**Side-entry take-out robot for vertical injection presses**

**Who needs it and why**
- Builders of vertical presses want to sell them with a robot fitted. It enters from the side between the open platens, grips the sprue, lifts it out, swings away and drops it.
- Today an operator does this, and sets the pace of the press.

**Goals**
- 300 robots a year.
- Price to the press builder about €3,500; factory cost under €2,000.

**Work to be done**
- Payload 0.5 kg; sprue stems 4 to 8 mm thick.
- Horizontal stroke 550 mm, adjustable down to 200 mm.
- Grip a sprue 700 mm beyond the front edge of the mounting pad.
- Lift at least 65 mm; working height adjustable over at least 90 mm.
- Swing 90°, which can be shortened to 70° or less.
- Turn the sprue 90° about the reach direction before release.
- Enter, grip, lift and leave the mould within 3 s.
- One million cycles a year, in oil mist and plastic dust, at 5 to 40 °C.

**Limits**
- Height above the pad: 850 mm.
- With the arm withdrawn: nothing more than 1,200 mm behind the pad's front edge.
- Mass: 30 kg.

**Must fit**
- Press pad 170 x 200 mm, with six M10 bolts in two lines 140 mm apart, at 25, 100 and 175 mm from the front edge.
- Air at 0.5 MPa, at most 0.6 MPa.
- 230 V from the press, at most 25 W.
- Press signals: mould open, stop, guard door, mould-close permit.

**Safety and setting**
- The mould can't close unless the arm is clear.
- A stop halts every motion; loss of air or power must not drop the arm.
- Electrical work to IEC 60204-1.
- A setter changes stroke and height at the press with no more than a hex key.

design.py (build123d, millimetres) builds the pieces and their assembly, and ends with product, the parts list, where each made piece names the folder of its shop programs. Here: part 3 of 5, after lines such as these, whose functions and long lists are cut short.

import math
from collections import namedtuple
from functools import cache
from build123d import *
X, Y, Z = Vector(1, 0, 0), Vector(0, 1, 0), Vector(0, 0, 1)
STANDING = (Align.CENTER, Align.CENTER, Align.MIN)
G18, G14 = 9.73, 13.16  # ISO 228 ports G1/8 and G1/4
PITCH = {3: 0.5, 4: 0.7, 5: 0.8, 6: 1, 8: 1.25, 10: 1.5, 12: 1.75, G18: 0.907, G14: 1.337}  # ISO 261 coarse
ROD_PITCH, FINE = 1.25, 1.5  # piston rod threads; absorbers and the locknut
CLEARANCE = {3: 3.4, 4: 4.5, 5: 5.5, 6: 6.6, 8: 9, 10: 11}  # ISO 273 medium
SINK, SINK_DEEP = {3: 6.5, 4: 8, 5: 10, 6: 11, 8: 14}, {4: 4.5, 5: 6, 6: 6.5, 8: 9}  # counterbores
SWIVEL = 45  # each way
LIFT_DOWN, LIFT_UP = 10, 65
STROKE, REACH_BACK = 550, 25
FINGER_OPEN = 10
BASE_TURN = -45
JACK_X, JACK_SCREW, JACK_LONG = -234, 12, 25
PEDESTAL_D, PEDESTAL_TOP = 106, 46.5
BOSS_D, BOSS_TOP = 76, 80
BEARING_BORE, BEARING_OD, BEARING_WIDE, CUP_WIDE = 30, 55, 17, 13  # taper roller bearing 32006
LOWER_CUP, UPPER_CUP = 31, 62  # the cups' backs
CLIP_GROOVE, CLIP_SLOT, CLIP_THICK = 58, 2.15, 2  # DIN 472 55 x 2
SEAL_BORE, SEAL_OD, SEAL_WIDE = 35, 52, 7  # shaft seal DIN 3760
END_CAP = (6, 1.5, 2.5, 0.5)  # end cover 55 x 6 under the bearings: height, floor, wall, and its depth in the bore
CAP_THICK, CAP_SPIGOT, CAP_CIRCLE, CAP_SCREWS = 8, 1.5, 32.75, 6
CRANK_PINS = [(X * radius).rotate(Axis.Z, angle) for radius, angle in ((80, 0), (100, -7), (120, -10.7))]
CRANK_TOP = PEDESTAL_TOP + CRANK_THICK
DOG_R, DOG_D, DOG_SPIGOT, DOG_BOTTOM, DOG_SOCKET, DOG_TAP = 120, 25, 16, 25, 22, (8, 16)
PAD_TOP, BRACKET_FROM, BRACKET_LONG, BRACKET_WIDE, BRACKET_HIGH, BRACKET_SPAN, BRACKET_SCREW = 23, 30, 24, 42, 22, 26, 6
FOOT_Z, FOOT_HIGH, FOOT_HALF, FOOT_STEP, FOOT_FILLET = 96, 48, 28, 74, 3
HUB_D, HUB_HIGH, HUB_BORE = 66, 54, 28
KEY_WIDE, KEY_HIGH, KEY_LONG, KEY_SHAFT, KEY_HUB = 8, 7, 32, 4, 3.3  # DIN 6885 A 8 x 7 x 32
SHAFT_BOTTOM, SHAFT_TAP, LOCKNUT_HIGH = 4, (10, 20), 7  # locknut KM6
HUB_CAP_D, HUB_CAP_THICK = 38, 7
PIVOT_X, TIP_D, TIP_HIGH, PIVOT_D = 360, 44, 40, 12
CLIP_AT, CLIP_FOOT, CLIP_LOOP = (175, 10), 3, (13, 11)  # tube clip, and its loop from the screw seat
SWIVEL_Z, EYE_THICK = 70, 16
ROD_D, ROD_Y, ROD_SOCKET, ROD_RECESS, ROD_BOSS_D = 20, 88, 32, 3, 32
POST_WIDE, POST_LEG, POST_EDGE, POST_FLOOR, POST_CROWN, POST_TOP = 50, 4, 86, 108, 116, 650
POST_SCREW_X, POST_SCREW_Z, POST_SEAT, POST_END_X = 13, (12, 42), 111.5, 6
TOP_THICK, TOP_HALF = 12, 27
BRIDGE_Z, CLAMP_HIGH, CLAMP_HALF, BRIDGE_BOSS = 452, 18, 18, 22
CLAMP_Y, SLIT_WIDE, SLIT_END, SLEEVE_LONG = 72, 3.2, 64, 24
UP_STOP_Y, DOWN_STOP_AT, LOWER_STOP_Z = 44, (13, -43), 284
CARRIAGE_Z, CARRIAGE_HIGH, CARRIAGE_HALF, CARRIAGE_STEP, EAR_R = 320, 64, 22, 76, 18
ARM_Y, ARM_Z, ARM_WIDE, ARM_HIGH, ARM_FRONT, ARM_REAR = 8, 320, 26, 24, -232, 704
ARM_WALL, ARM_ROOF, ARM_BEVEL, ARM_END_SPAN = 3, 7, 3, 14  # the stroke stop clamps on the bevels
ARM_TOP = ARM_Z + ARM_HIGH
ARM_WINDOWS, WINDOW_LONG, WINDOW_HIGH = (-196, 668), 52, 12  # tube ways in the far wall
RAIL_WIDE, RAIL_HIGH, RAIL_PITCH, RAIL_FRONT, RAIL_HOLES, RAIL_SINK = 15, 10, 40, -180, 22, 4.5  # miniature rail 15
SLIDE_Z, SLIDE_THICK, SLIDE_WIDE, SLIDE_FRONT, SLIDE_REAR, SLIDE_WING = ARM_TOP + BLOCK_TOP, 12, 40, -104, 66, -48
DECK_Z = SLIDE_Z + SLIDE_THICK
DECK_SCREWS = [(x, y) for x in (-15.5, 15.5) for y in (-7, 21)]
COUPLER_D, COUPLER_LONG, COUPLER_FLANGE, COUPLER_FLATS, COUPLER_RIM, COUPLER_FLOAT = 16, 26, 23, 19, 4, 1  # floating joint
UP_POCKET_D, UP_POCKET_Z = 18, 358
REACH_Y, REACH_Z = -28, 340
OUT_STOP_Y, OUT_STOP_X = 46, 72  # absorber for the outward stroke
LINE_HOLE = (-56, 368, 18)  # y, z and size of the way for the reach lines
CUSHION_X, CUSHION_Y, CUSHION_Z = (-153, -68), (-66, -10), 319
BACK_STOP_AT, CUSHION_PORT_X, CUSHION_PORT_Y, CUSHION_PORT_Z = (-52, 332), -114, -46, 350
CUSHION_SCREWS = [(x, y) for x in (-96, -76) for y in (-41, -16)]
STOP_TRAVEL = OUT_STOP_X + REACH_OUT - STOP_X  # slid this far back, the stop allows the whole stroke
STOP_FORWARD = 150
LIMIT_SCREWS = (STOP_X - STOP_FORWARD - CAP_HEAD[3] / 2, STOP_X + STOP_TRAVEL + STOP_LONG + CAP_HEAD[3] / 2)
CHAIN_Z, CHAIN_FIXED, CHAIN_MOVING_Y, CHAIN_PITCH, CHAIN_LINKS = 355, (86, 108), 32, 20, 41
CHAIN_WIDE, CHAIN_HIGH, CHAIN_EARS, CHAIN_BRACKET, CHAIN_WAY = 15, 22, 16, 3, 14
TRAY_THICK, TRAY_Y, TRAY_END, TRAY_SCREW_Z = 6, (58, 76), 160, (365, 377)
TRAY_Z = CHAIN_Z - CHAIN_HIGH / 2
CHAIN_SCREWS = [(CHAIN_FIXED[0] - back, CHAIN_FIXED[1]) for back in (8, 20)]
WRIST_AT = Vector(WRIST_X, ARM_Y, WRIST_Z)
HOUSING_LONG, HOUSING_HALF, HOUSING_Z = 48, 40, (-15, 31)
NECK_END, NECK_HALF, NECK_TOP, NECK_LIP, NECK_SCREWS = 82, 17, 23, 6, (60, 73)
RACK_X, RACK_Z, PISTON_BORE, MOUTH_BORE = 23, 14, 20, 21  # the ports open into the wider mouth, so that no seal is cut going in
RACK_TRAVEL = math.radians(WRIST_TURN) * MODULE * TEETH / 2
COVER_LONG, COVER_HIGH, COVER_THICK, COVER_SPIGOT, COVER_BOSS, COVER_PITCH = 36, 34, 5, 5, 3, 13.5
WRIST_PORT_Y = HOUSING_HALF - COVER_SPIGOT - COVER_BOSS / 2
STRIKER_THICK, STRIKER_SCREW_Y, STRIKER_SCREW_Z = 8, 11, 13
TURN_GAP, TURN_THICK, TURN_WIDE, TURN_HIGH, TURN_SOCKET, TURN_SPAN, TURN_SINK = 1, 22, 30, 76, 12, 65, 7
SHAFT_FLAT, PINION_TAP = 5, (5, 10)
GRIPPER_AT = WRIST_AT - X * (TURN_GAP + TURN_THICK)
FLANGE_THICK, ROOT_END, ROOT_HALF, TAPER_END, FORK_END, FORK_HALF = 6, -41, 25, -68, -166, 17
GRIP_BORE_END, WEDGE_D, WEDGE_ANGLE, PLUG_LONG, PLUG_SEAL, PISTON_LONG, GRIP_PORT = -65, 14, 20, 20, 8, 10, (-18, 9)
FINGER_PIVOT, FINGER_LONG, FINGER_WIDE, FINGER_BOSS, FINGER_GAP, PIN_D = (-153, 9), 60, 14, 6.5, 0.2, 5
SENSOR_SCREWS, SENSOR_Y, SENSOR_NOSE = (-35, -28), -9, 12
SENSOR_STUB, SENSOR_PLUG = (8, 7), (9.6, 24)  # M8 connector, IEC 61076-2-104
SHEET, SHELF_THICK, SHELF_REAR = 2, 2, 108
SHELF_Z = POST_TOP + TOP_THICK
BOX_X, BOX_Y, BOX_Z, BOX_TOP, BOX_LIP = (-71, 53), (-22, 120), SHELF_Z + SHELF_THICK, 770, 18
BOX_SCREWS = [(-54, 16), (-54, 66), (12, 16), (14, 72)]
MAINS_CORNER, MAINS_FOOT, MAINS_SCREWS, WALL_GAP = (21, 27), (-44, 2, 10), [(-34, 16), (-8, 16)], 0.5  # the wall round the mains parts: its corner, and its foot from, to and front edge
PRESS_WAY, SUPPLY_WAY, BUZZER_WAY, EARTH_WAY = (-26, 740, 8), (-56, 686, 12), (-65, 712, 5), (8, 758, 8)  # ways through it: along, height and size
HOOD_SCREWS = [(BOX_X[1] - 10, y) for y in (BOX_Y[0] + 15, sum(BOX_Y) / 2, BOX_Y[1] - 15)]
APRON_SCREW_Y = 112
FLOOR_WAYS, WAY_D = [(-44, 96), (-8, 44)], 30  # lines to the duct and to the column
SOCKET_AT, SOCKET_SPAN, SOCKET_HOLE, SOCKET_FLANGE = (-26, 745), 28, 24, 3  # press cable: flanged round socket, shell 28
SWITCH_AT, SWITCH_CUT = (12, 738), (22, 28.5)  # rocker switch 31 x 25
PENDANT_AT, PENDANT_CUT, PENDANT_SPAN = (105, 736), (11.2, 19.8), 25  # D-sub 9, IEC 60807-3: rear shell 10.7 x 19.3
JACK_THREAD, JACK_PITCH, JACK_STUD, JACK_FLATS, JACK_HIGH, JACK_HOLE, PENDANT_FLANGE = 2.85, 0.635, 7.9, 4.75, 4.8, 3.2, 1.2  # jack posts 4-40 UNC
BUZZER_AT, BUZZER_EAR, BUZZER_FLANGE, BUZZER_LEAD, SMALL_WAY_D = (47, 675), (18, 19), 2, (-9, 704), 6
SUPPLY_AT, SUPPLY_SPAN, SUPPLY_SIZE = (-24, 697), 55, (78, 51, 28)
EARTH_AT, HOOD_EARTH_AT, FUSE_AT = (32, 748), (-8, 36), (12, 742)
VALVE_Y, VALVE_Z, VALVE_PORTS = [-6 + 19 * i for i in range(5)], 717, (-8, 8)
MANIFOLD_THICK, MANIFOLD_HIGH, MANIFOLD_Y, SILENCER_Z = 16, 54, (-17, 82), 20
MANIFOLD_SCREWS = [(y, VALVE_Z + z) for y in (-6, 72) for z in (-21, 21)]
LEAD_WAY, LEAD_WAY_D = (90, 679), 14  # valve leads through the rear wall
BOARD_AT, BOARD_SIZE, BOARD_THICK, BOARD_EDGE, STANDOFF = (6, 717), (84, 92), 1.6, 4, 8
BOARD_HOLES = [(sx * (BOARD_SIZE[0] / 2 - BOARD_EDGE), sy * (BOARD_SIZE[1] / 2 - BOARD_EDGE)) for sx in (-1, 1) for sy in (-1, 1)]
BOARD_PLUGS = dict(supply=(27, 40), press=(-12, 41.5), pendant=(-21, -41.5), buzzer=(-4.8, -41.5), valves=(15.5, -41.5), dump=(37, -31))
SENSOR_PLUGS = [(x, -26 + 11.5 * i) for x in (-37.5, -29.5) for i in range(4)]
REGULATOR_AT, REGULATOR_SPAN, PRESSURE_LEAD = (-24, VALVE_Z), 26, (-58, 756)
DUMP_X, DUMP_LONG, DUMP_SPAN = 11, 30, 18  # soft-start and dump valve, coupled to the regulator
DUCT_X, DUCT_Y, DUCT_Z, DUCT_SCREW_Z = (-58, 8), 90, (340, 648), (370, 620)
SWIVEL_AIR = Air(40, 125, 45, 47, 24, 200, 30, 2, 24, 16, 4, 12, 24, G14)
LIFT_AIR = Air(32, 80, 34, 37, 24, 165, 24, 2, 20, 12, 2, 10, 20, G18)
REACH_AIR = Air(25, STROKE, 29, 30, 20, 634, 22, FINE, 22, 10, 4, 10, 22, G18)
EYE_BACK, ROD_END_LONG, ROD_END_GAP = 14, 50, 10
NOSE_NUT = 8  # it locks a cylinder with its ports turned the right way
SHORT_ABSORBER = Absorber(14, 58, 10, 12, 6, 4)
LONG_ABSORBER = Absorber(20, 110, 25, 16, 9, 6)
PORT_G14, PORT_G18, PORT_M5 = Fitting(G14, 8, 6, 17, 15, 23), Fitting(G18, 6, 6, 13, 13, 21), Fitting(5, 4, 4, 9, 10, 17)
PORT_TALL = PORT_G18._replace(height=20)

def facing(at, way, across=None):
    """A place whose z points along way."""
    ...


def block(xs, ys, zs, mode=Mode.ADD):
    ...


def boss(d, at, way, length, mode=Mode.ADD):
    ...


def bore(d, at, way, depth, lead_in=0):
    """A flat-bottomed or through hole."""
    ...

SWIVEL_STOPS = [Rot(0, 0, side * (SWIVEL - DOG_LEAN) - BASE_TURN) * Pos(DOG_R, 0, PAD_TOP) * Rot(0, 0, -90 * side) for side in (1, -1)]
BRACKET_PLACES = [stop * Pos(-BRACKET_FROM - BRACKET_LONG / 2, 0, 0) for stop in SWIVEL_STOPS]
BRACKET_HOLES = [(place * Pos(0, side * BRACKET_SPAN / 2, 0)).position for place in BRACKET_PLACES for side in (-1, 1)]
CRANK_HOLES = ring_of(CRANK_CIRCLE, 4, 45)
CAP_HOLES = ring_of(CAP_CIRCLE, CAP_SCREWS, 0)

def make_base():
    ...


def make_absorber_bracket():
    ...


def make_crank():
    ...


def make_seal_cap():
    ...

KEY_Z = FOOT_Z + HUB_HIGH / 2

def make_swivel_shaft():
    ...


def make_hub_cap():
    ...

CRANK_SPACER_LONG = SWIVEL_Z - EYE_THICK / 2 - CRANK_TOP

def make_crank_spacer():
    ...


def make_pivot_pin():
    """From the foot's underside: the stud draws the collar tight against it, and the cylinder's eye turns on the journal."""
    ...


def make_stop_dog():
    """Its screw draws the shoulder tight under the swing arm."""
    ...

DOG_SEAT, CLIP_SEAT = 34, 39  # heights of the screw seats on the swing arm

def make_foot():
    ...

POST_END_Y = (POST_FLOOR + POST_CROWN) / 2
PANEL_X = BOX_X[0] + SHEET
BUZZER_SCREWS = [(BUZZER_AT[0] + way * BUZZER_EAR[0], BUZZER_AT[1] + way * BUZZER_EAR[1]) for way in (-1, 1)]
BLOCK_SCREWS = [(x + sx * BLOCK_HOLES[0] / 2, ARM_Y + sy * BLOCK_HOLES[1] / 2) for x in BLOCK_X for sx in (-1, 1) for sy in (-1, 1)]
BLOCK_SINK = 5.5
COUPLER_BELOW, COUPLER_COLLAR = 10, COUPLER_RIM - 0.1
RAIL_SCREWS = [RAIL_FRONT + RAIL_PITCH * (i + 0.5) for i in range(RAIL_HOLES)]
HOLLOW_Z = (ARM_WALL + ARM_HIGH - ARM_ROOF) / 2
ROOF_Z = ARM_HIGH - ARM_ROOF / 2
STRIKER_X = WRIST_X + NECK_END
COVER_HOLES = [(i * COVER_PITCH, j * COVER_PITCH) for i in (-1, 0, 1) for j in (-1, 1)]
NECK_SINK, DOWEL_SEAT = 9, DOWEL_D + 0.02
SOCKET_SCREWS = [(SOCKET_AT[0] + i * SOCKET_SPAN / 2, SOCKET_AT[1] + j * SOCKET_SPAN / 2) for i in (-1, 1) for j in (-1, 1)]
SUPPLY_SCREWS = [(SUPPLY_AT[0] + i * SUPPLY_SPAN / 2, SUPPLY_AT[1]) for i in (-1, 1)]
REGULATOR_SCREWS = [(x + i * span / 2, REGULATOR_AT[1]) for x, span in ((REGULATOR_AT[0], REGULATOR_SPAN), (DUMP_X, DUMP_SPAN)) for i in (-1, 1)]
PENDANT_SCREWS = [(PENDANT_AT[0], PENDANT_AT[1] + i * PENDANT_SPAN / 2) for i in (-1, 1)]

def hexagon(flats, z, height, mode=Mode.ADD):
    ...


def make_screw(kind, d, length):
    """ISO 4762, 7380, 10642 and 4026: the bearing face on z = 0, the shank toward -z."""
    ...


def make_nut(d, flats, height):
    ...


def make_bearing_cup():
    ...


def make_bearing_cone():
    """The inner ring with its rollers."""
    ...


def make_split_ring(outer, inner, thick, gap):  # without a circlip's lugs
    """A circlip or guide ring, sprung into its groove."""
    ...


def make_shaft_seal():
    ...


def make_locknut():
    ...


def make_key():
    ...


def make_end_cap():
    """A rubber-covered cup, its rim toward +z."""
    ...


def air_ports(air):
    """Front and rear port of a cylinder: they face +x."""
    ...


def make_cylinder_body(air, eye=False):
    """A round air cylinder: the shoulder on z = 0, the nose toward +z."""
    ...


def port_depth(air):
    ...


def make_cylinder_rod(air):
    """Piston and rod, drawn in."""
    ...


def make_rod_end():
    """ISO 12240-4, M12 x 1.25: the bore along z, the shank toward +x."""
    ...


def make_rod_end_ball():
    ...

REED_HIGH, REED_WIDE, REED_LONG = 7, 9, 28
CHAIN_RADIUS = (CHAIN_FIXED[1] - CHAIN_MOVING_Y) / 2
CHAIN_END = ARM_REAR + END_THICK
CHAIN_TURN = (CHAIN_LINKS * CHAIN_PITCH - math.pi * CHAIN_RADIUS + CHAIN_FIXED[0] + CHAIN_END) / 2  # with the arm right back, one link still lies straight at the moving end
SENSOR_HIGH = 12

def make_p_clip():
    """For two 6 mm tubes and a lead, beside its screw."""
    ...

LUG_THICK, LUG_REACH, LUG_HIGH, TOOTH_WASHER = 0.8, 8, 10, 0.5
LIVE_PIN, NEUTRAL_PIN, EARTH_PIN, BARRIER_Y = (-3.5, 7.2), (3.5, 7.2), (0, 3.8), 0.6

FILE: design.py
def make_rocker_switch():
    """On the panel at z = 0, long along y."""
    with BuildPart() as switch:
        Box(25, 31, 2.2, align=STANDING)
        block([w * (SWITCH_CUT[0] / 2 - 0.05) for w in (-1, 1)], [w * (SWITCH_CUT[1] / 2 - 0.05) for w in (-1, 1)], (-17, 0))
        with BuildSketch(Plane.YZ):
            Polygon((-12, 2), (12, 2), (12, 7), (0, 3.8), (-12, 3), align=None)
        extrude(amount=9.5, both=True)
        with Locations((0, 5, -21)):
            with GridLocations(11, 10, 2, 2):
                Box(6.3, 0.8, 9)
        for side in (-1, 1):  # snap wings
            block((-4, 4), (side * 14, side * 14.8), (-SHEET - 4, -SHEET))
    return switch.part


def make_pendant_socket():
    """D-sub 9, on the panel at z = 0, long along y."""
    with BuildPart() as socket:
        with BuildSketch():
            RectangleRounded(12.5, 30.8, 1.5)
        extrude(amount=PENDANT_FLANGE)
        with BuildSketch(Plane.XY.offset(PENDANT_FLANGE)) as shell:
            Trapezoid(16.4, 8, 80, rotation=90)
            fillet(shell.vertices(), 2)
        extrude(amount=6)
        with BuildSketch():
            RectangleRounded(10.7, 19.3, 2)
        extrude(amount=-8)
        for side in (-1, 1):
            bore(JACK_HOLE - 0.1, (0, side * PENDANT_SPAN / 2, 0), Z, PENDANT_FLANGE)
    return socket.part


def make_jack_post():
    """It seats on z = 0; the pendant's plug is screwed to it."""
    with BuildPart() as post:
        hexagon(JACK_FLATS, 0, JACK_HIGH)
        boss(JACK_THREAD, (0, 0, 0), -Z, JACK_STUD)
        bore(JACK_THREAD, (0, 0, JACK_HIGH), -Z, JACK_HIGH - 1)
    return post.part


def make_buzzer():
    with BuildPart() as buzzer:
        Cylinder(21, 16, align=STANDING)
        fillet(buzzer.edges().sort_by(Axis.Z)[-1], 2)
        with BuildSketch():
            SlotCenterToCenter(2 * math.hypot(*BUZZER_EAR), 9)
        extrude(amount=BUZZER_FLANGE)
        bore(4, (0, 0, 16), -Z, 4)
        for side in (-1, 1):
            bore(CLEARANCE[3], (side * math.hypot(*BUZZER_EAR), 0, 0), Z, BUZZER_FLANGE)
    return buzzer.part


def make_power_supply():
    """On its base, the terminals toward +x."""
    long, wide, high = SUPPLY_SIZE
    with BuildPart() as supply:
        Box(long, wide, high, align=STANDING)
        block((long / 2 - 14, long), (-wide, wide), (15, high), Mode.SUBTRACT)
        with Locations((long / 2 - 7, 0, 15)):
            with GridLocations(0, 7.62, 1, 5):
                Cylinder(2.7, 3, align=STANDING)
        with Locations((-7, 0, high)):
            with GridLocations(9, 10, 6, 4):
                Cylinder(2, 2, mode=Mode.SUBTRACT)
        for side in (-1, 1):
            bore(3, (side * SUPPLY_SPAN / 2, 0, 0), Z, 4)
    return supply.part


def make_fuse_holder():
    with BuildPart() as holder:
        block((-5, 5), (-14, 14), (0, 14))
        bore(3, (0, 0, 0), Z, 6)
    return holder.part


VALVE_WIDE, VALVE_THICK, VALVE_HALF = 18, 18, 17
GRIP_VALVE, WRIST_VALVE, SWIVEL_VALVE, LIFT_VALVE, REACH_VALVE = range(5)
HOME, AWAY = 0, 1  # the lower row of outlets drives every axis home
OUTLETS = [(y, VALVE_Z + z, tube) for y, tube in zip(VALVE_Y, (4, 4, 6, 6, 6)) for z in VALVE_PORTS]
OUTLET_LONG, OUTLET_DEEP = 8, 14


def make_manifold():
    """From the box's rear wall, at the valves' height: the outlets point into the box."""
    with BuildPart() as manifold:
        block((0, MANIFOLD_THICK), MANIFOLD_Y, (-MANIFOLD_HIGH / 2, MANIFOLD_HIGH / 2))
        for y, z, tube in OUTLETS:
            boss(10, (0, y, z - VALVE_Z), -X, OUTLET_LONG)
            bore(tube, (-OUTLET_LONG, y, z - VALVE_Z), X, OUTLET_DEEP)
        boss(14, (MANIFOLD_THICK / 2, MANIFOLD_Y[1], 0), Y, 12)
        bore(8, (MANIFOLD_THICK / 2, MANIFOLD_Y[1] + 12, 0), -Y, 16)
        for y, z in MANIFOLD_SCREWS:
            bore(4, (0, y, z - VALVE_Z), X, 9)
        for side in (-1, 1):
            bore(G18, (MANIFOLD_THICK / 2, MANIFOLD_Y[0], side * SILENCER_Z), Y, 7)
    return manifold.part


def make_blanking_plug():
    """For the gripper valve's home outlet: the gripper opens by its spring."""
    with BuildPart() as plug:
        boss(OUTLETS[HOME][2], (0, 0, 0), -Z, OUTLET_DEEP)
        boss(6, (0, 0, 0), Z, 10)
    return plug.part


def make_valve():
    """From the manifold's face."""
    with BuildPart() as valve:
        block((0, VALVE_THICK), (-VALVE_WIDE / 2, VALVE_WIDE / 2), (-VALVE_HALF, VALVE_HALF))
        boss(11, (VALVE_THICK, 0, -2), X, 7)  # flow needle
        boss(5, (VALVE_THICK, 0, -2), X, 16)
    return valve.part


COIL_Z = (-50, -29)


def make_valve_coil():
    """Pilot block under the valve, with both of its coils."""
    with BuildPart() as coil:
        block((0, VALVE_THICK), (-VALVE_WIDE / 2, VALVE_WIDE / 2), (COIL_Z[1], -VALVE_HALF))
        block((-8, VALVE_THICK + 6), (-VALVE_WIDE / 2, VALVE_WIDE / 2), COIL_Z)
    return coil.part


def make_valve_connector():
    """Beside the last coil: the terminal's one socket, wired to all ten coils inside."""
    with BuildPart() as connector:
        block((0, VALVE_THICK), (VALVE_WIDE / 2, VALVE_WIDE / 2 + 20), (COIL_Z[0] + 2, COIL_Z[1]))
    return connector.part


def make_valve_cap():
    with BuildPart() as cap:
        block((0, VALVE_THICK), (-VALVE_WIDE / 2, VALVE_WIDE / 2), (VALVE_HALF, VALVE_HALF + 12))
    return cap.part


def make_silencer():
    with BuildPart() as silencer:
        boss(13, (0, 0, 0), Z, 12)
        fillet(silencer.edges().sort_by(Axis.Z)[-1], 2)
        boss(G18, (0, 0, 0), -Z, 6)
    return silencer.part


REGULATOR_Y, REGULATOR_PORT, DUMP_PORT, DUMP_COIL_Z = 21, 30, 25, -36


def make_filter_regulator():
    """From the wall, with its shut-off valve, pressure switch and gauge; air flows toward +x."""
    with BuildPart() as unit:
        block((-20, 20), (0, 2 * REGULATOR_Y), (-16, 16))
        boss(28, (0, REGULATOR_Y, 16), Z, 30)
        boss(32, (0, REGULATOR_Y, -16), -Z, 48)
        boss(8, (0, REGULATOR_Y, -64), -Z, 8)
        boss(30, (0, 2 * REGULATOR_Y, 0), Y, 12)
        boss(15, (-REGULATOR_PORT, REGULATOR_Y, 0), X, REGULATOR_PORT)
        bore(8, (-REGULATOR_PORT, REGULATOR_Y, 0), X, 2 * REGULATOR_PORT)
        for side in (-1, 1):
            bore(4, (side * REGULATOR_SPAN / 2, 0, 0), Y, 9)
    return unit.part


def make_dump_valve():
    """From the wall; air flows toward +x. The coil hangs below, and the exhaust's silencer stands on top."""
    with BuildPart() as unit:
        block((-DUMP_LONG / 2, DUMP_LONG / 2), (0, 2 * REGULATOR_Y), (-16, 16))
        block((-11, 11), (REGULATOR_Y - 14, REGULATOR_Y + 14), (DUMP_COIL_Z - 10, -16))
        boss(15, (0, REGULATOR_Y, 16), Z, 22)
        boss(15, (0, REGULATOR_Y, 0), X, DUMP_PORT)
        bore(8, (DUMP_PORT, REGULATOR_Y, 0), -X, DUMP_PORT + DUMP_LONG / 2)
        for side in (-1, 1):
            bore(4, (side * DUMP_SPAN / 2, 0, 0), Y, 9)
    return unit.part


# ================================================================ places
BASE = Rot(0, 0, BASE_TURN)
CRANK = Pos(0, 0, PEDESTAL_TOP) * Rot(0, 0, -90)
PIVOT, CRANK_PIN = Vector(PIVOT_X, 0, SWIVEL_Z), Vector(0, -CRANK_PINS[0].X, SWIVEL_Z)
SWIVEL_WAY = (CRANK_PIN - PIVOT).normalized()
SWIVEL_SHORT = EYE_BACK + SWIVEL_AIR.length + SWIVEL_AIR.nose_long + SWIVEL_AIR.neck + ROD_END_GAP + ROD_END_LONG
SWIVEL_OUT = (CRANK_PIN - PIVOT).length - SWIVEL_SHORT
SWIVEL_CYLINDER = facing(PIVOT + SWIVEL_WAY * (EYE_BACK + SWIVEL_AIR.length), SWIVEL_WAY, Z.cross(SWIVEL_WAY))
LIFT_CYLINDER = facing((0, 0, BRIDGE_Z + CLAMP_HIGH + NOSE_NUT), -Z, X)
LIFT_OUT = LIFT_CYLINDER.position.Z - LIFT_AIR.nose_long - LIFT_AIR.neck - (DECK_Z - COUPLER_BELOW + COUPLER_LONG)
REACH_CYLINDER = facing((CARRIAGE_HALF + NOSE_NUT, REACH_Y, REACH_Z), -X, Z)
WRIST, GRIPPER = Pos(WRIST_AT), Pos(GRIPPER_AT)
RACK_AT = WRIST_AT + Vector(RACK_X, -RACK_TRAVEL / 2, RACK_Z)
COVERS = [facing(WRIST_AT + Vector(RACK_X, side * HOUSING_HALF, RACK_Z), Y * side, X) for side in (-1, 1)]
FINGERS = [GRIPPER * Rot(turn, 0, 0) * Pos(FINGER_PIVOT[0], 0, FINGER_PIVOT[1]) * Rot(0, FINGER_OPEN, 0) for turn in (0, 180)]
SIDES = [Rot(0, 0, 180), Rot(0, 0, 0)]  # near, far
STANDOFF_Y = BOX_Y[1] - STANDOFF
BOARD = facing((BOARD_AT[0], STANDOFF_Y, BOARD_AT[1]), -Y, X)
MANIFOLD = Pos(BOX_X[1], 0, VALVE_Z)
VALVES = [MANIFOLD * Pos(MANIFOLD_THICK, y, 0) for y in VALVE_Y]
SUPPLY = facing((SUPPLY_AT[0], BOX_Y[0] + SHEET, SUPPLY_AT[1]), Y, -X)
SOCKET = facing((SOCKET_AT[0], BOX_Y[0], SOCKET_AT[1]), -Y, X)
CLAMP_Z = (BRIDGE_Z + CLAMP_HIGH / 2, LOWER_STOP_Z + CLAMP_HIGH / 2)
CLAMP_STUD, STOP_STUD = 55, 12

# Absorbers, by the front of the body: at the end of a stroke the cap lies against it.
NOSE = SHORT_ABSORBER.stroke / 2 + DOG_D / 2 + SHORT_ABSORBER.cap_long

SWIVEL_ABSORBERS = [BASE * stop * facing((-NOSE, 0, BRACKET_HIGH / 2), X, Y) for stop in SWIVEL_STOPS]
SHORT_ABSORBERS = [
    facing((0, UP_STOP_Y, UP_POCKET_Z + LIFT_UP + SHORT_ABSORBER.cap_long), -Z, Y),
    facing((*DOWN_STOP_AT, CARRIAGE_Z - LIFT_DOWN - SHORT_ABSORBER.cap_long), Z, X),
]
LONG_ABSORBERS = [
    facing((STRIKER_X + STRIKER_THICK + REACH_BACK + LONG_ABSORBER.cap_long, *BACK_STOP_AT), -X, Y),
    facing((OUT_STOP_X - LONG_ABSORBER.cap_long, OUT_STOP_Y, REACH_Z), X, Y),
]
SHORT_NUTS = [*[place * facing((0, 0, NOSE - BRACKET_FROM - BRACKET_LONG), -Z, X) for place in SWIVEL_ABSORBERS], facing((0, UP_STOP_Y, BRIDGE_Z + CLAMP_HIGH), Z, X), facing((*DOWN_STOP_AT, LOWER_STOP_Z), -Z, X)]
STOP_DOWN = SHORT_ABSORBERS[1].position.Z - SHORT_ABSORBER.length - FOOT_Z - FOOT_HIGH  # until the absorber stands on the foot
BRIDGE_UP = POST_TOP - LIFT_CYLINDER.position.Z - LIFT_AIR.length
LONG_NUTS = [facing((CUSHION_X[1], *BACK_STOP_AT), X, Y), facing((-CARRIAGE_HALF, OUT_STOP_Y, REACH_Z), -X, Z)]


def on_port(cylinder, air, end, spout):
    """A fitting on a cylinder's front (0) or rear (1) port; spout is in the cylinder's frame."""
    return cylinder * facing(air_ports(air)[end], X, spout)


def at_piston(cylinder, air, out, turn):
    """Round the piston's magnet, with the rod that far out."""
    return cylinder * Pos(0, 0, out - (air.length + air.stroke) / 2) * Rot(0, 0, turn)


SWIVEL_CONTROLS = [on_port(SWIVEL_CYLINDER, SWIVEL_AIR, 0, Vector(0, 0, -1)), on_port(SWIVEL_CYLINDER, SWIVEL_AIR, 1, Vector(0, -1, -1))]
LIFT_CONTROLS = [on_port(LIFT_CYLINDER, LIFT_AIR, 0, -Y), on_port(LIFT_CYLINDER, LIFT_AIR, 1, Z)]
REACH_CONTROLS = [facing((CUSHION_PORT_X, CUSHION_Y[0], CUSHION_PORT_Z), -Y, X), on_port(REACH_CYLINDER, REACH_AIR, 1, Vector(0, 0, 1))]
REACH_ELBOWS = [facing((CUSHION_PORT_X, CUSHION_PORT_Y, SLIDE_Z), Z, X), on_port(REACH_CYLINDER, REACH_AIR, 0, -Z)]
WRIST_CONTROLS = [WRIST * facing((HOUSING_LONG, side * WRIST_PORT_Y, RACK_Z), X, Vector(0, -0.2 * side, -1)) for side in (-1, 1)]
GRIPPER_ELBOW = GRIPPER * facing((*GRIP_PORT, ROOT_HALF), Z, Y)
SENSOR = GRIPPER * Pos(sum(SENSOR_SCREWS) / 2, SENSOR_Y, ROOT_HALF)
SENSOR_SOCKET = SENSOR * facing((-SENSOR_NOSE - 1, 0, SENSOR_HIGH / 2), -X)
SWIVEL_ENDS = [(CRANK_PIN - PIVOT.rotate(Axis.Z, angle)).length - SWIVEL_SHORT for angle in (SWIVEL, -SWIVEL)]
SWIVEL_SWITCHES = [at_piston(SWIVEL_CYLINDER, SWIVEL_AIR, out, 40) for out in SWIVEL_ENDS]
LIFT_SWITCHES = [at_piston(LIFT_CYLINDER, LIFT_AIR, out, turn) for out, turn in ((LIFT_OUT + LIFT_DOWN, 160), (LIFT_OUT - LIFT_UP, -70))]
REACH_SWITCHES = [at_piston(REACH_CYLINDER, REACH_AIR, out, turn) for out, turn in ((STROKE, -90), (0, 180))]
BANDS = {"Swivel": (SWIVEL_SWITCHES, SWIVEL_AIR), "Lift": (LIFT_SWITCHES, LIFT_AIR), "Reach": (REACH_SWITCHES, REACH_AIR)}
REED_SWITCHES = [place * Pos(air.tube / 2, 0, 0) for places, air in BANDS.values() for place in places]

CAP, BUTTON, FLAT, GRUB = "ISO4762", "ISO7380", "ISO10642", "ISO4026"
# Steel threads on what moves or is struck go in with medium threadlocker: screws, piston rods and the rack head.
SCREWS = {  # kind, size, length, places
    "Levelling screw": (CAP, JACK_SCREW, JACK_LONG, [BASE * Pos(JACK_X, 0, JACK_LONG)]),
    "Bracket screw": (CAP, BRACKET_SCREW, 25, [BASE * Pos(at + Z * (BRACKET_HIGH - SINK_DEEP[BRACKET_SCREW])) for at in BRACKET_HOLES]),
    "Crank screw": (CAP, 6, 16, [BASE * Pos(at + Z * (CRANK_TOP - SINK_DEEP[6])) for at in CRANK_HOLES]),
    "Seal cap screw": (CAP, 5, 16, [BASE * Pos(at + Z * (BOSS_TOP + CAP_THICK)) for at in CAP_HOLES]),
    "Crank pin screw": (CAP, PIVOT_D, 35, [Pos(CRANK_PIN + Z * (EYE_THICK / 2 + CRANK_SPACER_LONG))]),
    "Hub screw": (FLAT, 10, 25, [Pos(0, 0, FOOT_Z + HUB_HIGH + HUB_CAP_THICK)]),
    "Dog screw": (CAP, 8, 25, [Pos(DOG_R, 0, FOOT_Z + DOG_SEAT)]),
    "Clip screw": (CAP, 4, 10, [Pos(*CLIP_AT, FOOT_Z + CLIP_SEAT + CLIP_FOOT)]),
    "Rod foot screw": (CAP, 8, 25, [facing((0, y, FOOT_Z + SINK_DEEP[8]), -Z) for y in (-ROD_Y, ROD_Y)]),
    "Rod top screw": (FLAT, 8, 25, [Pos(0, y, SHELF_Z) for y in (-ROD_Y, ROD_Y)]),
    "Post screw": (CAP, 5, 12, [side * facing((x, POST_SEAT, FOOT_Z + z), Y) for side in SIDES for x in (-POST_SCREW_X, POST_SCREW_X) for z in POST_SCREW_Z]),
    "Post top screw": (CAP, 4, 16, [side * Pos(x, POST_END_Y, SHELF_Z - SINK_DEEP[4]) for side in SIDES for x in (-POST_END_X, POST_END_X)]),
    "Bridge screw": (CAP, 6, 35, [facing((CLAMP_HALF, CLAMP_Y, CLAMP_Z[0]), X)]),
    "Deck screw": (CAP, 5, 16, [Pos(x, y, CARRIAGE_Z + CARRIAGE_HIGH - SINK_DEEP[5]) for x, y in DECK_SCREWS]),
    "Block screw": (CAP, 3, 10, [Pos(x, y, DECK_Z - BLOCK_SINK) for x, y in BLOCK_SCREWS]),
    "Cushion screw": (CAP, 5, 16, [Pos(x, y, DECK_Z - SINK_DEEP[5]) for x, y in CUSHION_SCREWS]),
    "Tray screw": (CAP, 4, 12, [facing((CARRIAGE_HALF + TRAY_THICK, sum(TRAY_Y) / 2, z), X) for z in TRAY_SCREW_Z]),
    "Chain screw": (BUTTON, 4, 8, [Pos(x, y, TRAY_Z + CHAIN_BRACKET) for x, y in CHAIN_SCREWS]),
    "Chain end screw": (CAP, 4, 12, [facing((CHAIN_END + CHAIN_BRACKET, CHAIN_MOVING_Y, CHAIN_Z + side * CHAIN_EARS), X) for side in (-1, 1)]),
    "Rail screw": (CAP, 3, 12, [Pos(x, ARM_Y, ARM_TOP + RAIL_HIGH - RAIL_SINK) for x in RAIL_SCREWS]),
    "Limit screw": (CAP, 3, 4, [facing((x, ARM_Y, ARM_Z), -Z) for x in LIMIT_SCREWS]),
    "End plate screw": (CAP, 4, 16, [facing((CHAIN_END - SINK_DEEP[4], ARM_Y + side * ARM_END_SPAN / 2, ARM_Z + ROOF_Z), X) for side in (-1, 1)]),
    "Neck screw": (CAP, 6, 20, [WRIST * Pos(x, 0, NECK_TOP - NECK_SINK) for x in NECK_SCREWS]),
    "Striker screw": (CAP, 5, 16, [WRIST * facing((NECK_END + STRIKER_THICK, side * STRIKER_SCREW_Y, STRIKER_SCREW_Z), X) for side in (-1, 1)]),
    "Cover screw": (CAP, 3, 10, [cover * Pos(x, y, COVER_THICK) for cover in COVERS for x, y in COVER_HOLES]),
    "Shaft end screw": (CAP, 5, 10, [GRIPPER * facing((TURN_SINK, 0, 0), -X)]),
    "Wrist set screw": (GRUB, 6, 10, [GRIPPER * facing((TURN_THICK - TURN_SOCKET / 2, -SHAFT_FLAT - 10, 0), -Y)]),
    "Gripper screw": (CAP, 5, 16, [GRIPPER * facing((-FLANGE_THICK, 0, side * TURN_SPAN / 2), -X) for side in (-1, 1)]),
    "Sensor screw": (BUTTON, 3, 16, [GRIPPER * Pos(x, SENSOR_Y, ROOT_HALF + SENSOR_HIGH) for x in SENSOR_SCREWS]),
    "Duct screw": (BUTTON, 4, 8, [facing((0, POST_CROWN + SHEET, z), Y) for z in DUCT_SCREW_Z]),
    "Box screw": (CAP, 5, 12, [Pos(x, y, BOX_Z + SHEET) for x, y in BOX_SCREWS]),
    "Hood screw": (BUTTON, 4, 8, [*[Pos(x, y, BOX_TOP) for x, y in HOOD_SCREWS], facing((BOX_X[0], APRON_SCREW_Y, POST_TOP + TOP_THICK / 2), -X)]),
    "Socket screw": (BUTTON, 3, 8, [facing((x, BOX_Y[0] - SOCKET_FLANGE, z), -Y) for x, z in SOCKET_SCREWS]),
    "Supply screw": (BUTTON, 3, 5, [facing((x, BOX_Y[0], z), -Y) for x, z in (*SUPPLY_SCREWS, FUSE_AT)]),
    "Earth screw": (BUTTON, 4, 12, [facing((EARTH_AT[0], BOX_Y[0], EARTH_AT[1]), -Y), Pos(*HOOD_EARTH_AT, BOX_TOP)]),
    "Mains cover screw": (BUTTON, 4, 16, [Pos(x, y, BOX_Z + 2 * SHEET) for x, y in MAINS_SCREWS]),
    "Buzzer screw": (BUTTON, 3, 10, [facing((BOX_X[0] - BUZZER_FLANGE, y, z), -X) for y, z in BUZZER_SCREWS]),
    "Manifold screw": (BUTTON, 4, 8, [facing((BOX_X[1] - SHEET, y, z), -X) for y, z in MANIFOLD_SCREWS]),
    "Regulator screw": (BUTTON, 4, 8, [facing((x, BOX_Y[1] - SHEET, z), -Y) for x, z in REGULATOR_SCREWS]),
    "Board screw": (BUTTON, 3, 8, [BOARD * Pos(x, y, BOARD_THICK) for x, y in BOARD_HOLES]),
}
JACK_POSTS = [facing((BOX_X[0] - PENDANT_FLANGE, y, z), -X, Y) for y, z in PENDANT_SCREWS]
PANEL_NUTS = [*[facing((x, BOX_Y[0] + SHEET, z), Y) for x, z in SOCKET_SCREWS], facing((PANEL_X, *BUZZER_SCREWS[1]), X)]
EARTH_STUDS, EARTH_NUT = [facing((EARTH_AT[0], BOX_Y[0] + SHEET, EARTH_AT[1]), Y, -Z), facing((*HOOD_EARTH_AT, BOX_TOP - SHEET), -Z, X)], 3.2
EARTH_LUGS = [stud * Pos(0, 0, TOOTH_WASHER + EARTH_NUT + i * LUG_THICK) * Rot(0, 0, 120 * i) for stud, lugs in zip(EARTH_STUDS, (3, 1)) for i in range(lugs)]  # supply, hood, socket; hood
EARTH_NUTS = [place for stud, lug in zip(EARTH_STUDS, EARTH_LUGS[2:]) for place in (stud * Pos(0, 0, TOOTH_WASHER), lug * Pos(0, 0, LUG_THICK))]


def placed(places, piece):
    return [place * piece for place in places]


def screws(name):
    kind, size, length, places = SCREWS[name]
    return placed(places, make_screw(kind, size, length))


# ================================================================ tubes and leads
def line(d, *way, finish="black plastic"):
    """A tube or lead through corners, rounded to 3.3 d or to a fourth number. A name is the body that the corners after it move with; None leaves them out."""
    body, marks = None, []
    for item in way:
        if item is None or isinstance(item, str):
            body = item
        else:
            marks.append((body, Vector(*tuple(item)[:3]), (*item, 3.3 * d)[3]))
    through = [(marks[0][0], marks[0][1], (marks[1][1] - marks[0][1]).normalized())]
    for (_, a, _), (body, b, radius), (_, c, _) in zip(marks, marks[1:], marks[2:]):
        into, out = (b - a).normalized(), (c - b).normalized()
        leg = radius * math.tan(math.radians(into.get_angle(out)) / 2)
        if body:
            through += [(body, b - into * leg, into), (body, b + out * leg, out)] if leg > 0.5 else [(body, b, out)]
    through.append((marks[-1][0], marks[-1][1], (marks[-1][1] - marks[-2][1]).normalized()))
    return {"d": d, "finish": finish, "through": [[body, [round(v, 2) for v in at], [round(v, 3) for v in ahead]] for body, at, ahead in through]}


def into(fitting, size, lead):
    """The last two corners of a tube that ends in a fitting."""
    return [(fitting * Pos(size.reach + out, 0, size.height)).position for out in (lead, -2)]


def into_switch(switch, air, end, lead=14):
    return [(switch * Pos(air.tube / 2 + REED_HIGH / 2, 0, end * (REED_LONG / 2 + out))).position for out in (lead, 0)]


def from_valve(valve, port, way, spot):
    """From a manifold outlet, round the mains cover, to a place in one of the floor's ways."""
    y, z = VALVE_Y[valve], VALVE_Z + VALVE_PORTS[port]
    end = (FLOOR_WAYS[way][0] + spot[0], FLOOR_WAYS[way][1] + spot[1])
    start = ["column", (BOX_X[1] - OUTLET_LONG + 2, y, z)]
    if y > MAINS_CORNER[1]:
        return [*start, (32, y, z), (*end, z)]
    x, z1 = 26 + 5 * valve, z + (VALVE_PORTS[port] * 2 - 5 * valve if port else -10)
    return [*start, (x, y, z), (x, end[1], z1), (*end, z1)]


def plug(at, lead, along=0):
    """From a plug on the controller board."""
    x, y = BOARD_PLUGS.get(at, at)
    return [(BOARD * Pos(x + along, y, BOARD_THICK + out)).position for out in (0, lead)]


def from_board(sensor, way, spot, lead=30, rise=0):
    """From a sensor's own plug to a place in one of the floor's ways."""
    start, out = plug(SENSOR_PLUGS[sensor], lead)
    return ["column", start, out, under(way, spot, out.Z + rise)]


def under(way, spot, z):
    return (FLOOR_WAYS[way][0] + spot[0], FLOOR_WAYS[way][1] + spot[1], z)


CLIP = Vector(CLIP_AT[0], CLIP_AT[1] + CLIP_LOOP[0], FOOT_Z + CLIP_SEAT + CLIP_LOOP[1])
SWING_RUN = [CLIP + Vector(*step) for step in ((-80, 0, 0), (30, 0, 0), (100, 0, -8), (170, -8, 10))]  # along the swing arm
HAND_LOOP = [Vector(*corner) for corner in ((50, 58, 535), (194, 64, 479), (243, 66, 442), (288, 68, 388))]  # behind the column
LIFT_LOOP_Y, LIFT_LOOP_Z, LIFT_ARCH = (106, 64), 345, 436  # the legs of the loop in the duct, where they begin to turn, and the arch to the carriage
REACH_TUBE_Z = 359  # the tube along the top of the reach cylinder
SPARE_FROM, SPARE_ENDS, SPARE_EYE = 165, 40, (50, 22, 20.5)  # spare lead of the reach-out switch: where it joins that tube, the length for its ends, and its eye's start, top and height
SPARE_TO = REACH_SWITCHES[0].position.X + (STOP_FORWARD + STOP_TRAVEL) / 2 + SPARE_ENDS
SPARE_TIE_X = (SPARE_FROM + 10, SPARE_TO - SPARE_EYE[0] - 10)
SPARE_OUT, SPARE_BACK, SPARE_BUNDLE = [Vector(0, REACH_Y + y, REACH_TUBE_Z + z) for y, z in ((-1.5, 4.3), (-4.2, 2), (-1.1, 1.8))]


def tie_on(start, end, x):
    """On a straight stretch of a bundle, its head upward."""
    way = (end - start).normalized()
    return facing(start + way * (x - start.X) / way.X, way, way.cross(Y))


LOOP_TIES = [tie_on(start, end, x) for start, end, x in zip(HAND_LOOP, HAND_LOOP[1:], (171, 220, 253))]
SWING_TIE = tie_on(*SWING_RUN[2:], 298)
SPARE_TIES = [tie_on(SPARE_BUNDLE, SPARE_BUNDLE + X, x) for x in SPARE_TIE_X]


def to_swivel(spot, side, rise, in_clip):
    """Down the back of the far post and along the swing arm, through its clip, to the tip."""
    run = [(*(corner + Vector(0, *in_clip)), 90) for corner in SWING_RUN]
    return [under(1, spot, 622 + rise), (46 + side, 56, 604 + rise), (44 + side, 127, 575 + rise), (side, 127, 510), (side, 127, 130 + rise), (44 + side, 110, 126 + rise), (56, 60, 146 + rise),
            run[0][:3], *run[1:3], (*run[3][:3], 50), (398 + rise, in_clip[0] - 13, CLIP.Z + in_clip[1] - 8, 36)]


def to_carriage(spot, x, drop):
    """Down the duct and up to the carriage. Nothing holds the legs: the loop rolls at R21 through the lift's stroke and the height setting together."""
    (down, up), low = LIFT_LOOP_Y, LIFT_LOOP_Z - 21
    return [under(0, spot, 630), (x, down, 580), (x, down, LIFT_LOOP_Z), None, (x, down, low), (x, up, low), "carriage", (x, up, LIFT_LOOP_Z), (x, up, LIFT_ARCH + drop)]


def to_hand(spot, y, z):
    """In a free loop behind the column, through the cable chain and the hollow of the arm, and out at its front window."""
    fixed, moving, high, inside = CHAIN_FIXED[1] + y, CHAIN_MOVING_Y - y, CHAIN_Z + z, ARM_Z + HOLLOW_Z + z
    turn, rear, front = CHAIN_TURN + CHAIN_RADIUS + y, ARM_WINDOWS[1], ARM_WINDOWS[0]
    bend = CHAIN_RADIUS + y
    loop = [corner + Vector(-lean * z, -y, -z * math.sqrt(1 - lean ** 2)) for corner, lean in zip(HAND_LOOP, (0.3, 0.5, 0.7, 1))]
    return [under(1, spot, 570 - z), loop[0], "carriage", loop[0] + (loop[1] - loop[0]) * 0.8, (*loop[1], 120), (*loop[2], 70), loop[2] + (loop[3] - loop[2]) * 0.25, None, loop[3], "carriage", (250, 74 - y, high + 1, 30), (52 - y, 74 - y, high + 1), (52 - y, fixed, high), (120, fixed, high),
            "arm", (turn, fixed, high, bend - 0.1), (turn, moving, high, bend - 0.1), (ARM_REAR - 6, moving, high), (rear + 12, moving - 2, inside), (rear - 16, ARM_Y - y, inside),
            (front + 20, ARM_Y - y, inside), (front - 6, 34 - y, inside)]


def through_carriage(y, z):
    return [(x, LINE_HOLE[0] + y, LINE_HOLE[1] + z) for x in (-46, 40)]


def spare_lead():
    """Doubled and tied along the reach cylinder's tube, so that the reach-out switch can follow the stroke stop through its whole setting."""
    start, top, high = SPARE_EYE
    eye = Vector(SPARE_TO, SPARE_OUT.Y, SPARE_BACK.Z + high)
    return [*[SPARE_OUT + X * x for x in (SPARE_FROM, *SPARE_TIE_X, SPARE_TO - start)], eye - X * top, eye, *[SPARE_BACK + X * x for x in (SPARE_TO, *SPARE_TIE_X[::-1], SPARE_FROM)]]


def terminal(i, lead):
    """A screw terminal of the power supply, and the corner before it."""
    return [(SUPPLY * Pos(SUPPLY_SIZE[0] / 2 - 7, 7.62 * (i - 2), 18 + out)).position for out in (lead, 0)]


def socket_pin(pin, lead):
    return [(SOCKET * Pos(*pin, -15 - out)).position for out in (0, lead)]


def switch_tab(y, z, lead=8.5):
    return [Vector(BOX_X[0] + 25.5 + out, SWITCH_AT[0] + y, SWITCH_AT[1] + z) for out in (lead, 0)]


def service_loop(y):
    """Folded in front of the power supply, so that the hood can stand 130 mm off with its wires on."""
    return [(x, y, z) for x, zs in ((FUSE_AT[0], [678]), (-4, (678, 728)), (-20, (728, 678)), (-37, (678, 716))) for z in zs]


def fuse_end(z, lead=9):
    return [Vector(FUSE_AT[0], BOX_Y[0] + SHEET + 14 + out, FUSE_AT[1] + z) for out in (lead, 0)]


def air_tubes():
    return [
        line(6, *from_valve(SWIVEL_VALVE, HOME, 1, (1, -8)), *to_swivel((1, -8), 0, 0, (3.1, -1.2)), "swivel cylinder", (396, -50, 64, 40), (335, -58, 46, 40), *into(SWIVEL_CONTROLS[0], PORT_G14, 40)),
        line(6, *from_valve(SWIVEL_VALVE, AWAY, 1, (-6, -6)), *to_swivel((-6, -6), -7, -6, (-3.1, -1.2)), "swivel cylinder", *into(SWIVEL_CONTROLS[1], PORT_G14, 44)),
        # The lift's two tubes lie in a bow and a loop that let the bridge down through its whole setting.
        line(6, *from_valve(LIFT_VALVE, HOME, 1, (7, -4)), under(1, (7, -4), 628), (104, 42, 628), "bridge", (104, 44, 500), *into(LIFT_CONTROLS[0], PORT_G18, 23)),
        line(6, *from_valve(LIFT_VALVE, AWAY, 1, (-8, 1)), under(1, (-8, 1), 590), (-2, 40, 548), None, (-2, 40, 522), "bridge", *into(LIFT_CONTROLS[1], PORT_G18, 88)),
        line(6, *from_valve(REACH_VALVE, HOME, 0, (-6, 0)), *to_carriage((-6, 0), -51, 0), (-51, -46, 380), *into(REACH_ELBOWS[0], PORT_TALL, 0)[1:]),
        line(6, *from_valve(REACH_VALVE, AWAY, 0, (0, -9)), *to_carriage((0, -9), -44, 4), (-46, -52, 372), (50, -52, 372), *[(x, REACH_Y, REACH_TUBE_Z) for x in (130, *SPARE_TIE_X, 598)], *into(REACH_CONTROLS[1], PORT_G18, 10)),
        line(6, "carriage", *into(REACH_CONTROLS[0], PORT_G18, 22)[::-1], (-36, -60, 368), (44, -60, 368), (70, -70, 370), (108, -70, 372), *into(REACH_ELBOWS[1], PORT_TALL, 47)),
        line(4, *from_valve(WRIST_VALVE, AWAY, 1, (0, -1)), *to_hand((0, -1), -2.2, -2.2), (-226, 34, 315), *into(WRIST_CONTROLS[0], PORT_M5, 25)),
        line(4, *from_valve(WRIST_VALVE, HOME, 1, (6, 3)), *to_hand((6, 3), 2.2, -2.2), (-214, 60, 328), (-222, 58, 298), *into(WRIST_CONTROLS[1], PORT_M5, 42)),
        line(4, *from_valve(GRIP_VALVE, AWAY, 1, (0, 4)), *to_hand((0, 4), 2.2, 2.2), (-222, 62, 345), (-262, 66, 366), "hand", *into(GRIPPER_ELBOW, PORT_M5, 30)),
        line(8, "column", (DUMP_X + DUMP_PORT - 2, BOX_Y[1] + REGULATOR_Y, VALVE_Z), (BOX_X[1] + MANIFOLD_THICK / 2, BOX_Y[1] + REGULATOR_Y, VALVE_Z), (BOX_X[1] + MANIFOLD_THICK / 2, MANIFOLD_Y[1] + 10, VALVE_Z)),
    ]


def sensor_leads():
    sensor, (x, z) = (SENSOR_SOCKET * Pos(0, 0, SENSOR_PLUG[1])).position, PRESSURE_LEAD
    return [
        line(3, *from_board(0, 1, (-7, 7)), *to_swivel((-7, 7), 6, 5, (-1.6, 3.8)), "swivel cylinder", (406, -42, 50, 36), (335, -46, 34, 36), (280, -50, 70, 36), *into_switch(SWIVEL_SWITCHES[0], SWIVEL_AIR, -1, 30)),
        line(3, *from_board(4, 1, (-4, 9)), *to_swivel((-4, 9), 10, 9, (1.6, 3.8)), "swivel cylinder", (412, -26, 92), *into_switch(SWIVEL_SWITCHES[1], SWIVEL_AIR, -1, 30)),
        # The lift's two leads lie in loops that let the bridge down through its whole setting.
        line(3, *from_board(5, 1, (0, 10)), under(1, (0, 10), 530), (-8, 30, 530), "bridge", (-16, 22, 614), *into_switch(LIFT_SWITCHES[0], LIFT_AIR, -1, 72)),
        line(3, *from_board(6, 1, (4, 9)), under(1, (4, 9), 516), "bridge", *into_switch(LIFT_SWITCHES[1], LIFT_AIR, 1, 72)),
        line(3, *from_board(1, 0, (5, 2), 12, -22), *to_carriage((5, 2), -38.5, 2), *through_carriage(0, -6), (95, -58, 362), *spare_lead(), (135, -44, 352), *into_switch(REACH_SWITCHES[0], REACH_AIR, -1, 22)),
        line(3, *from_board(2, 0, (0, 6), 12, -22), *to_carriage((0, 6), -34.5, -2), *through_carriage(5, -4), (100, -52, 356), (118, -50, 324), (140, REACH_Y, 321), *into_switch(REACH_SWITCHES[1], REACH_AIR, 1)),
        line(3, *from_board(7, 1, (8, 7), 14, 14), *to_hand((8, 7), -2.2, 2.2), (-222, 66, 348), (-262, 70, 372), "hand", (-312, 40, 390), (-350, 12, 390), sensor + Vector(-24, 6, 21), sensor - X * 24, sensor),
        line(3, "column", *plug(SENSOR_PLUGS[3], 12), (x, BOX_Y[1] - 22, z), (x, BOX_Y[1] + 12, z), (x, BOX_Y[1] + 12, VALVE_Z + 12), (REGULATOR_AT[0] - 20, BOX_Y[1] + 12, VALVE_Z + 12)),
    ]


def box_wiring():
    to_supply, to_hood, earth, hood = [(lug * Pos(LUG_REACH, 0, LUG_HIGH)).position for lug in EARTH_LUGS]
    buzzer = Vector(BOX_X[0] - 4, BUZZER_AT[0] - 12, BUZZER_AT[1] + 17)
    (way_y, way_z), (notch_x, notch_z, _), (earth_y, earth_z, _) = LEAD_WAY, BUZZER_WAY, EARTH_WAY
    live, neutral, ground, minus, plus = [terminal(i, lead) for i, lead in ((4, 20), (3, 23), (2, 20), (1, 8), (0, 8))]
    return [
        line(2, "column", *socket_pin(LIVE_PIN, 15), (-12, 8, 756), *fuse_end(9, 12), finish="brown plastic"),
        line(2, "column", *fuse_end(-9, 17)[::-1], *service_loop(11), *switch_tab(-5.5, 0), finish="brown plastic"),
        line(2, "column", *socket_pin(NEUTRAL_PIN, 10), (FUSE_AT[0], 14.5, 752), *service_loop(14.5), *switch_tab(5.5, 0), finish="blue plastic"),
        *[line(2, "column", *switch_tab(y, 10)[::-1], (-14, end[0].Y, 748), (4, end[0].Y, 748), (4, end[0].Y, end[0].Z), *end, finish=colour) for y, end, colour in ((-5.5, live, "brown plastic"), (5.5, neutral, "blue plastic"))],
        line(2, "column", *socket_pin(EARTH_PIN, 8), (4, earth_y + 1, earth_z + 1.5), (earth.X, earth_y + 1, earth_z + 1.5), earth + Y * 2, earth, finish="green plastic"),
        line(2, "column", to_supply, to_supply + Y * 13, (to_supply.X, earth_y, earth_z - 1.5), (14, earth_y, earth_z - 1.5), (9, ground[0].Y, 740), (9, ground[0].Y, ground[0].Z), *ground, finish="green plastic"),
        line(2, "column", ground[1] - X * 1.5, ground[1] + Vector(-1.5, 15, 7), minus[1] + Vector(-1.5, 15, -7), minus[1] - X * 1.5, finish="green plastic"),
        line(2, "column", to_hood, to_hood + Y * 80, (-40, 74, 758), (-40, hood.Y, 744), hood - Z * 10, hood, finish="green plastic"),
        *[line(2, "column", *plug("supply", 44, 2 * side), (-20, 66, 746 + 2 * side), (SUPPLY_WAY[0] - 2 * side, 52, 690), (SUPPLY_WAY[0], 34, SUPPLY_WAY[1] + 3 * side), *end, finish=colour) for side, end, colour in ((-1, plus, "red plastic"), (1, minus, "black plastic"))],
        line(6, "column", *plug("press", 36), *socket_pin((0, PRESS_WAY[1] - SOCKET_AT[1]), 52)[::-1], finish="grey plastic"),
        line(4, "column", *plug("pendant", 42), (-62, 62, 682), (-62, 62, 744), (-40, 76, 744), (-42, *PENDANT_AT), (BOX_X[0] + 8, *PENDANT_AT), finish="grey plastic"),
        *[line(1.4, "column", *plug("buzzer", 34, way), (-36, 58, 680 + way), (-46, 40, 700 + way), (-46, 40, 736 + way), (notch_x, 40, 736 + way), (notch_x, 40, notch_z + 0.8 * way), (notch_x, 6, notch_z + 0.8 * way), (notch_x, BUZZER_LEAD[0] + way * 0.8, BUZZER_LEAD[1]),
               (-79, BUZZER_LEAD[0] + way * 0.8, BUZZER_LEAD[1]), (-77, 12, 698 + way), (-76, 28, 706 + way), buzzer + Y * way, finish=colour) for way, colour in ((-1, "red plastic"), (1, "black plastic"))],
        line(6, "column", *plug("valves", BOARD.position.Y - BOARD_THICK - way_y + 1.5), (44, way_y - 1.5, way_z), (BOX_X[1] + MANIFOLD_THICK, way_y - 1.5, way_z), finish="grey plastic"),
        line(3, "column", *plug("dump", 40), (21, 70, 686), (21, way_y + 3, way_z + 1), (65, way_y + 3, way_z + 1), (65, BOX_Y[1] + REGULATOR_Y, VALVE_Z + DUMP_COIL_Z), (DUMP_X + 11, BOX_Y[1] + REGULATOR_Y, VALVE_Z + DUMP_COIL_Z)),
    ]


# ================================================================ lists
def copies(name, *numbers):
    """Copies by their numbers, or all of a screw."""
    return [f"{name}-{i}" for i in numbers or range(1, len(SCREWS[name][3]) + 1)]


def made(name, material, finish, **more):
    return {name: {"folder": name.lower().replace(" ", "_"), "material": material, "finish": finish, **more}}


def bought(name, what, material, finish, grams, *threads, **more):
    return {name: {"bought": what, "material": material, "finish": finish, "grams": grams, **({"threads": list(threads)} if threads else {}), **more}}


def thread(male, d, start, way, length, pitch=None):
    return {"male": male, "d": d, "pitch": pitch or PITCH[d], "from": list(Vector(start)), "to": list(Vector(start) + way * length)}


def cylinder_unit(name, what, air, grams, by_nose=True):
    ports = [thread(False, air.port, at, -X, port_depth(air)) for at in air_ports(air)]
    return {**bought(f"{name} cylinder", what, "aluminium", "aluminium", grams[0], *[thread(True, air.nose, (0, 0, 0), Z, air.nose_long, air.nose_pitch)] * by_nose, *ports),
            **(bought(f"{name} nose nut", f"cylinder nose nut M{air.nose} x {air.nose_pitch}", "steel", "zinc steel", air.nose, thread(False, air.nose, (0, 0, 0), Z, NOSE_NUT, air.nose_pitch)) if by_nose else {}),
            **bought(f"{name} piston rod", what, "stainless steel", "chrome", grams[1], thread(True, air.thread, (0, 0, air.nose_long + air.neck), Z, air.thread_long, ROD_PITCH))}

def absorber_unit(name, unit, grams, rating, nut=None):
    what = f"hydraulic shock absorber M{unit.thread} x 1.5, stroke {unit.stroke}, {rating}, spring return, with cap and end stop"
    return {**bought(name, what, "steel", "blackened steel", grams, thread(True, unit.thread, (0, 0, 0), -Z, unit.length, FINE)), **bought(f"{name} plunger", what, "steel", "chrome", grams / 8),
            **(bought(f"{name} nut", f"hex lock nut M{unit.thread} x 1.5, {nut[0]} across flats", "steel", "zinc steel", grams // 16 + 2, thread(False, unit.thread, (0, 0, 0), Z, nut[1], FINE)) if nut else {})}


def fitting_unit(name, what, size, grams):
    return bought(name, what, "brass", "nickel", grams, thread(True, size.thread, (0, 0, 0), -Z, size.thread_long))


def rod_seats(datums, z):
    return {"general": "ISO 2768-mK", "datums": datums, "features": [{"at": [0, y, z], "size": "H7", "position": 0.04} for y in (-ROD_Y, ROD_Y)]}


def put(names, way=None, travel=0, **more):
    names = [names] if isinstance(names, str) else names
    return {"put": names, **({"from": [round(v, 4) for v in Vector(way)], "travel": travel} if way else {}), **more}


def fit(name, places, travel, first=1):
    """Copies that come in along their own z, those of one direction in one step."""
    steps = {}
    for i, place in enumerate(places, first):
        steps.setdefault(tuple(round(v, 4) for v in place.z_axis.direction), []).append(f"{name}-{i}")
    return [put(names, way, travel) for way, names in steps.items()]


def drive(name, start=0, end=None):
    return fit(name, SCREWS[name][3][start:end], SCREWS[name][2] + SCREWS[name][1] + 8, start + 1)


def group(name, *steps):
    return {"group": name, "steps": list(steps)}


def absorber(name, i, place, travel):
    return put([f"{name}-{i}", f"{name} plunger-{i}"], -place.z_axis.direction, travel)


def plunger_joint(name, on, place, unit):
    return {"name": name, "type": "slide", "on": on, "moves": name, "at": list(place.position), "axis": list(place.z_axis.direction), "range": [-unit.stroke, 0]}


def fit_switches(name):
    first = 2 * list(BANDS).index(name) + 1
    return [*[put(f"Reed switch-{i}", place.x_axis.direction, 8) for i, place in enumerate(BANDS[name][0], first)], put(copies(f"{name} band", 1, 2), in_place="tied")]  # wrapped round and drawn up by their own screws


if __name__ == "__main__":
    assembly = Compound(children=[
        BASE * make_base(),  # Base-1
        *placed([BASE * place for place in BRACKET_PLACES], make_absorber_bracket()),  # Absorber bracket
        CRANK * make_crank(),  # Crank-1
        BASE * Pos(0, 0, BOSS_TOP) * make_seal_cap(),  # Seal cap-1
        Pos(0, 0, BOSS_TOP + CAP_THICK - SEAL_WIDE) * make_shaft_seal(),  # Shaft seal-1
        *placed([Pos(0, 0, LOWER_CUP), Pos(0, 0, UPPER_CUP - CLIP_THICK)], make_split_ring(CLIP_GROOVE, 48, CLIP_THICK, 12)),  # Circlip
        Pos(0, 0, END_CAP[3]) * make_end_cap(),  # End cap-1
        *placed([facing((0, 0, LOWER_CUP), -Z), Pos(0, 0, UPPER_CUP)], make_bearing_cup()),  # Bearing cup
        *placed([facing((0, 0, LOWER_CUP), -Z), Pos(0, 0, UPPER_CUP)], make_bearing_cone()),  # Bearing cone
        Pos(0, 0, 0) * make_swivel_shaft(),  # Swivel shaft-1
        Pos(0, 0, LOWER_CUP - BEARING_WIDE - LOCKNUT_HIGH) * make_locknut(),  # Locknut-1
        Pos(HUB_BORE / 2 - KEY_SHAFT, 0, KEY_Z) * make_key(),  # Key-1
        Pos(0, 0, FOOT_Z) * make_foot(),  # Foot-1
        Pos(0, 0, FOOT_Z + HUB_HIGH) * make_hub_cap(),  # Hub cap-1
        Pos(DOG_R, 0, DOG_BOTTOM) * make_stop_dog(),  # Stop dog-1
        Pos(*CLIP_AT, FOOT_Z + CLIP_SEAT) * make_p_clip(),  # Tube clip-1
        SWIVEL_CYLINDER * make_cylinder_body(SWIVEL_AIR, eye=True),  # Swivel cylinder-1
        SWIVEL_CYLINDER * Pos(0, 0, SWIVEL_OUT) * make_cylinder_rod(SWIVEL_AIR),  # Swivel piston rod-1
        facing(CRANK_PIN, Z, -SWIVEL_WAY) * make_rod_end(),  # Rod end-1
        Pos(CRANK_PIN) * make_rod_end_ball(),  # Rod end ball-1
        facing(CRANK_PIN - SWIVEL_WAY * ROD_END_LONG, -SWIVEL_WAY, Z.cross(SWIVEL_WAY)) * make_nut(12, 18, 6),  # Rod end nut-1
        *placed([Pos(CRANK_PIN.X, CRANK_PIN.Y, z) for z in (CRANK_TOP, SWIVEL_Z + EYE_THICK / 2)], make_crank_spacer()),  # Crank spacer
        Pos(PIVOT_X, 0, FOOT_Z) * make_pivot_pin(),  # Pivot pin-1
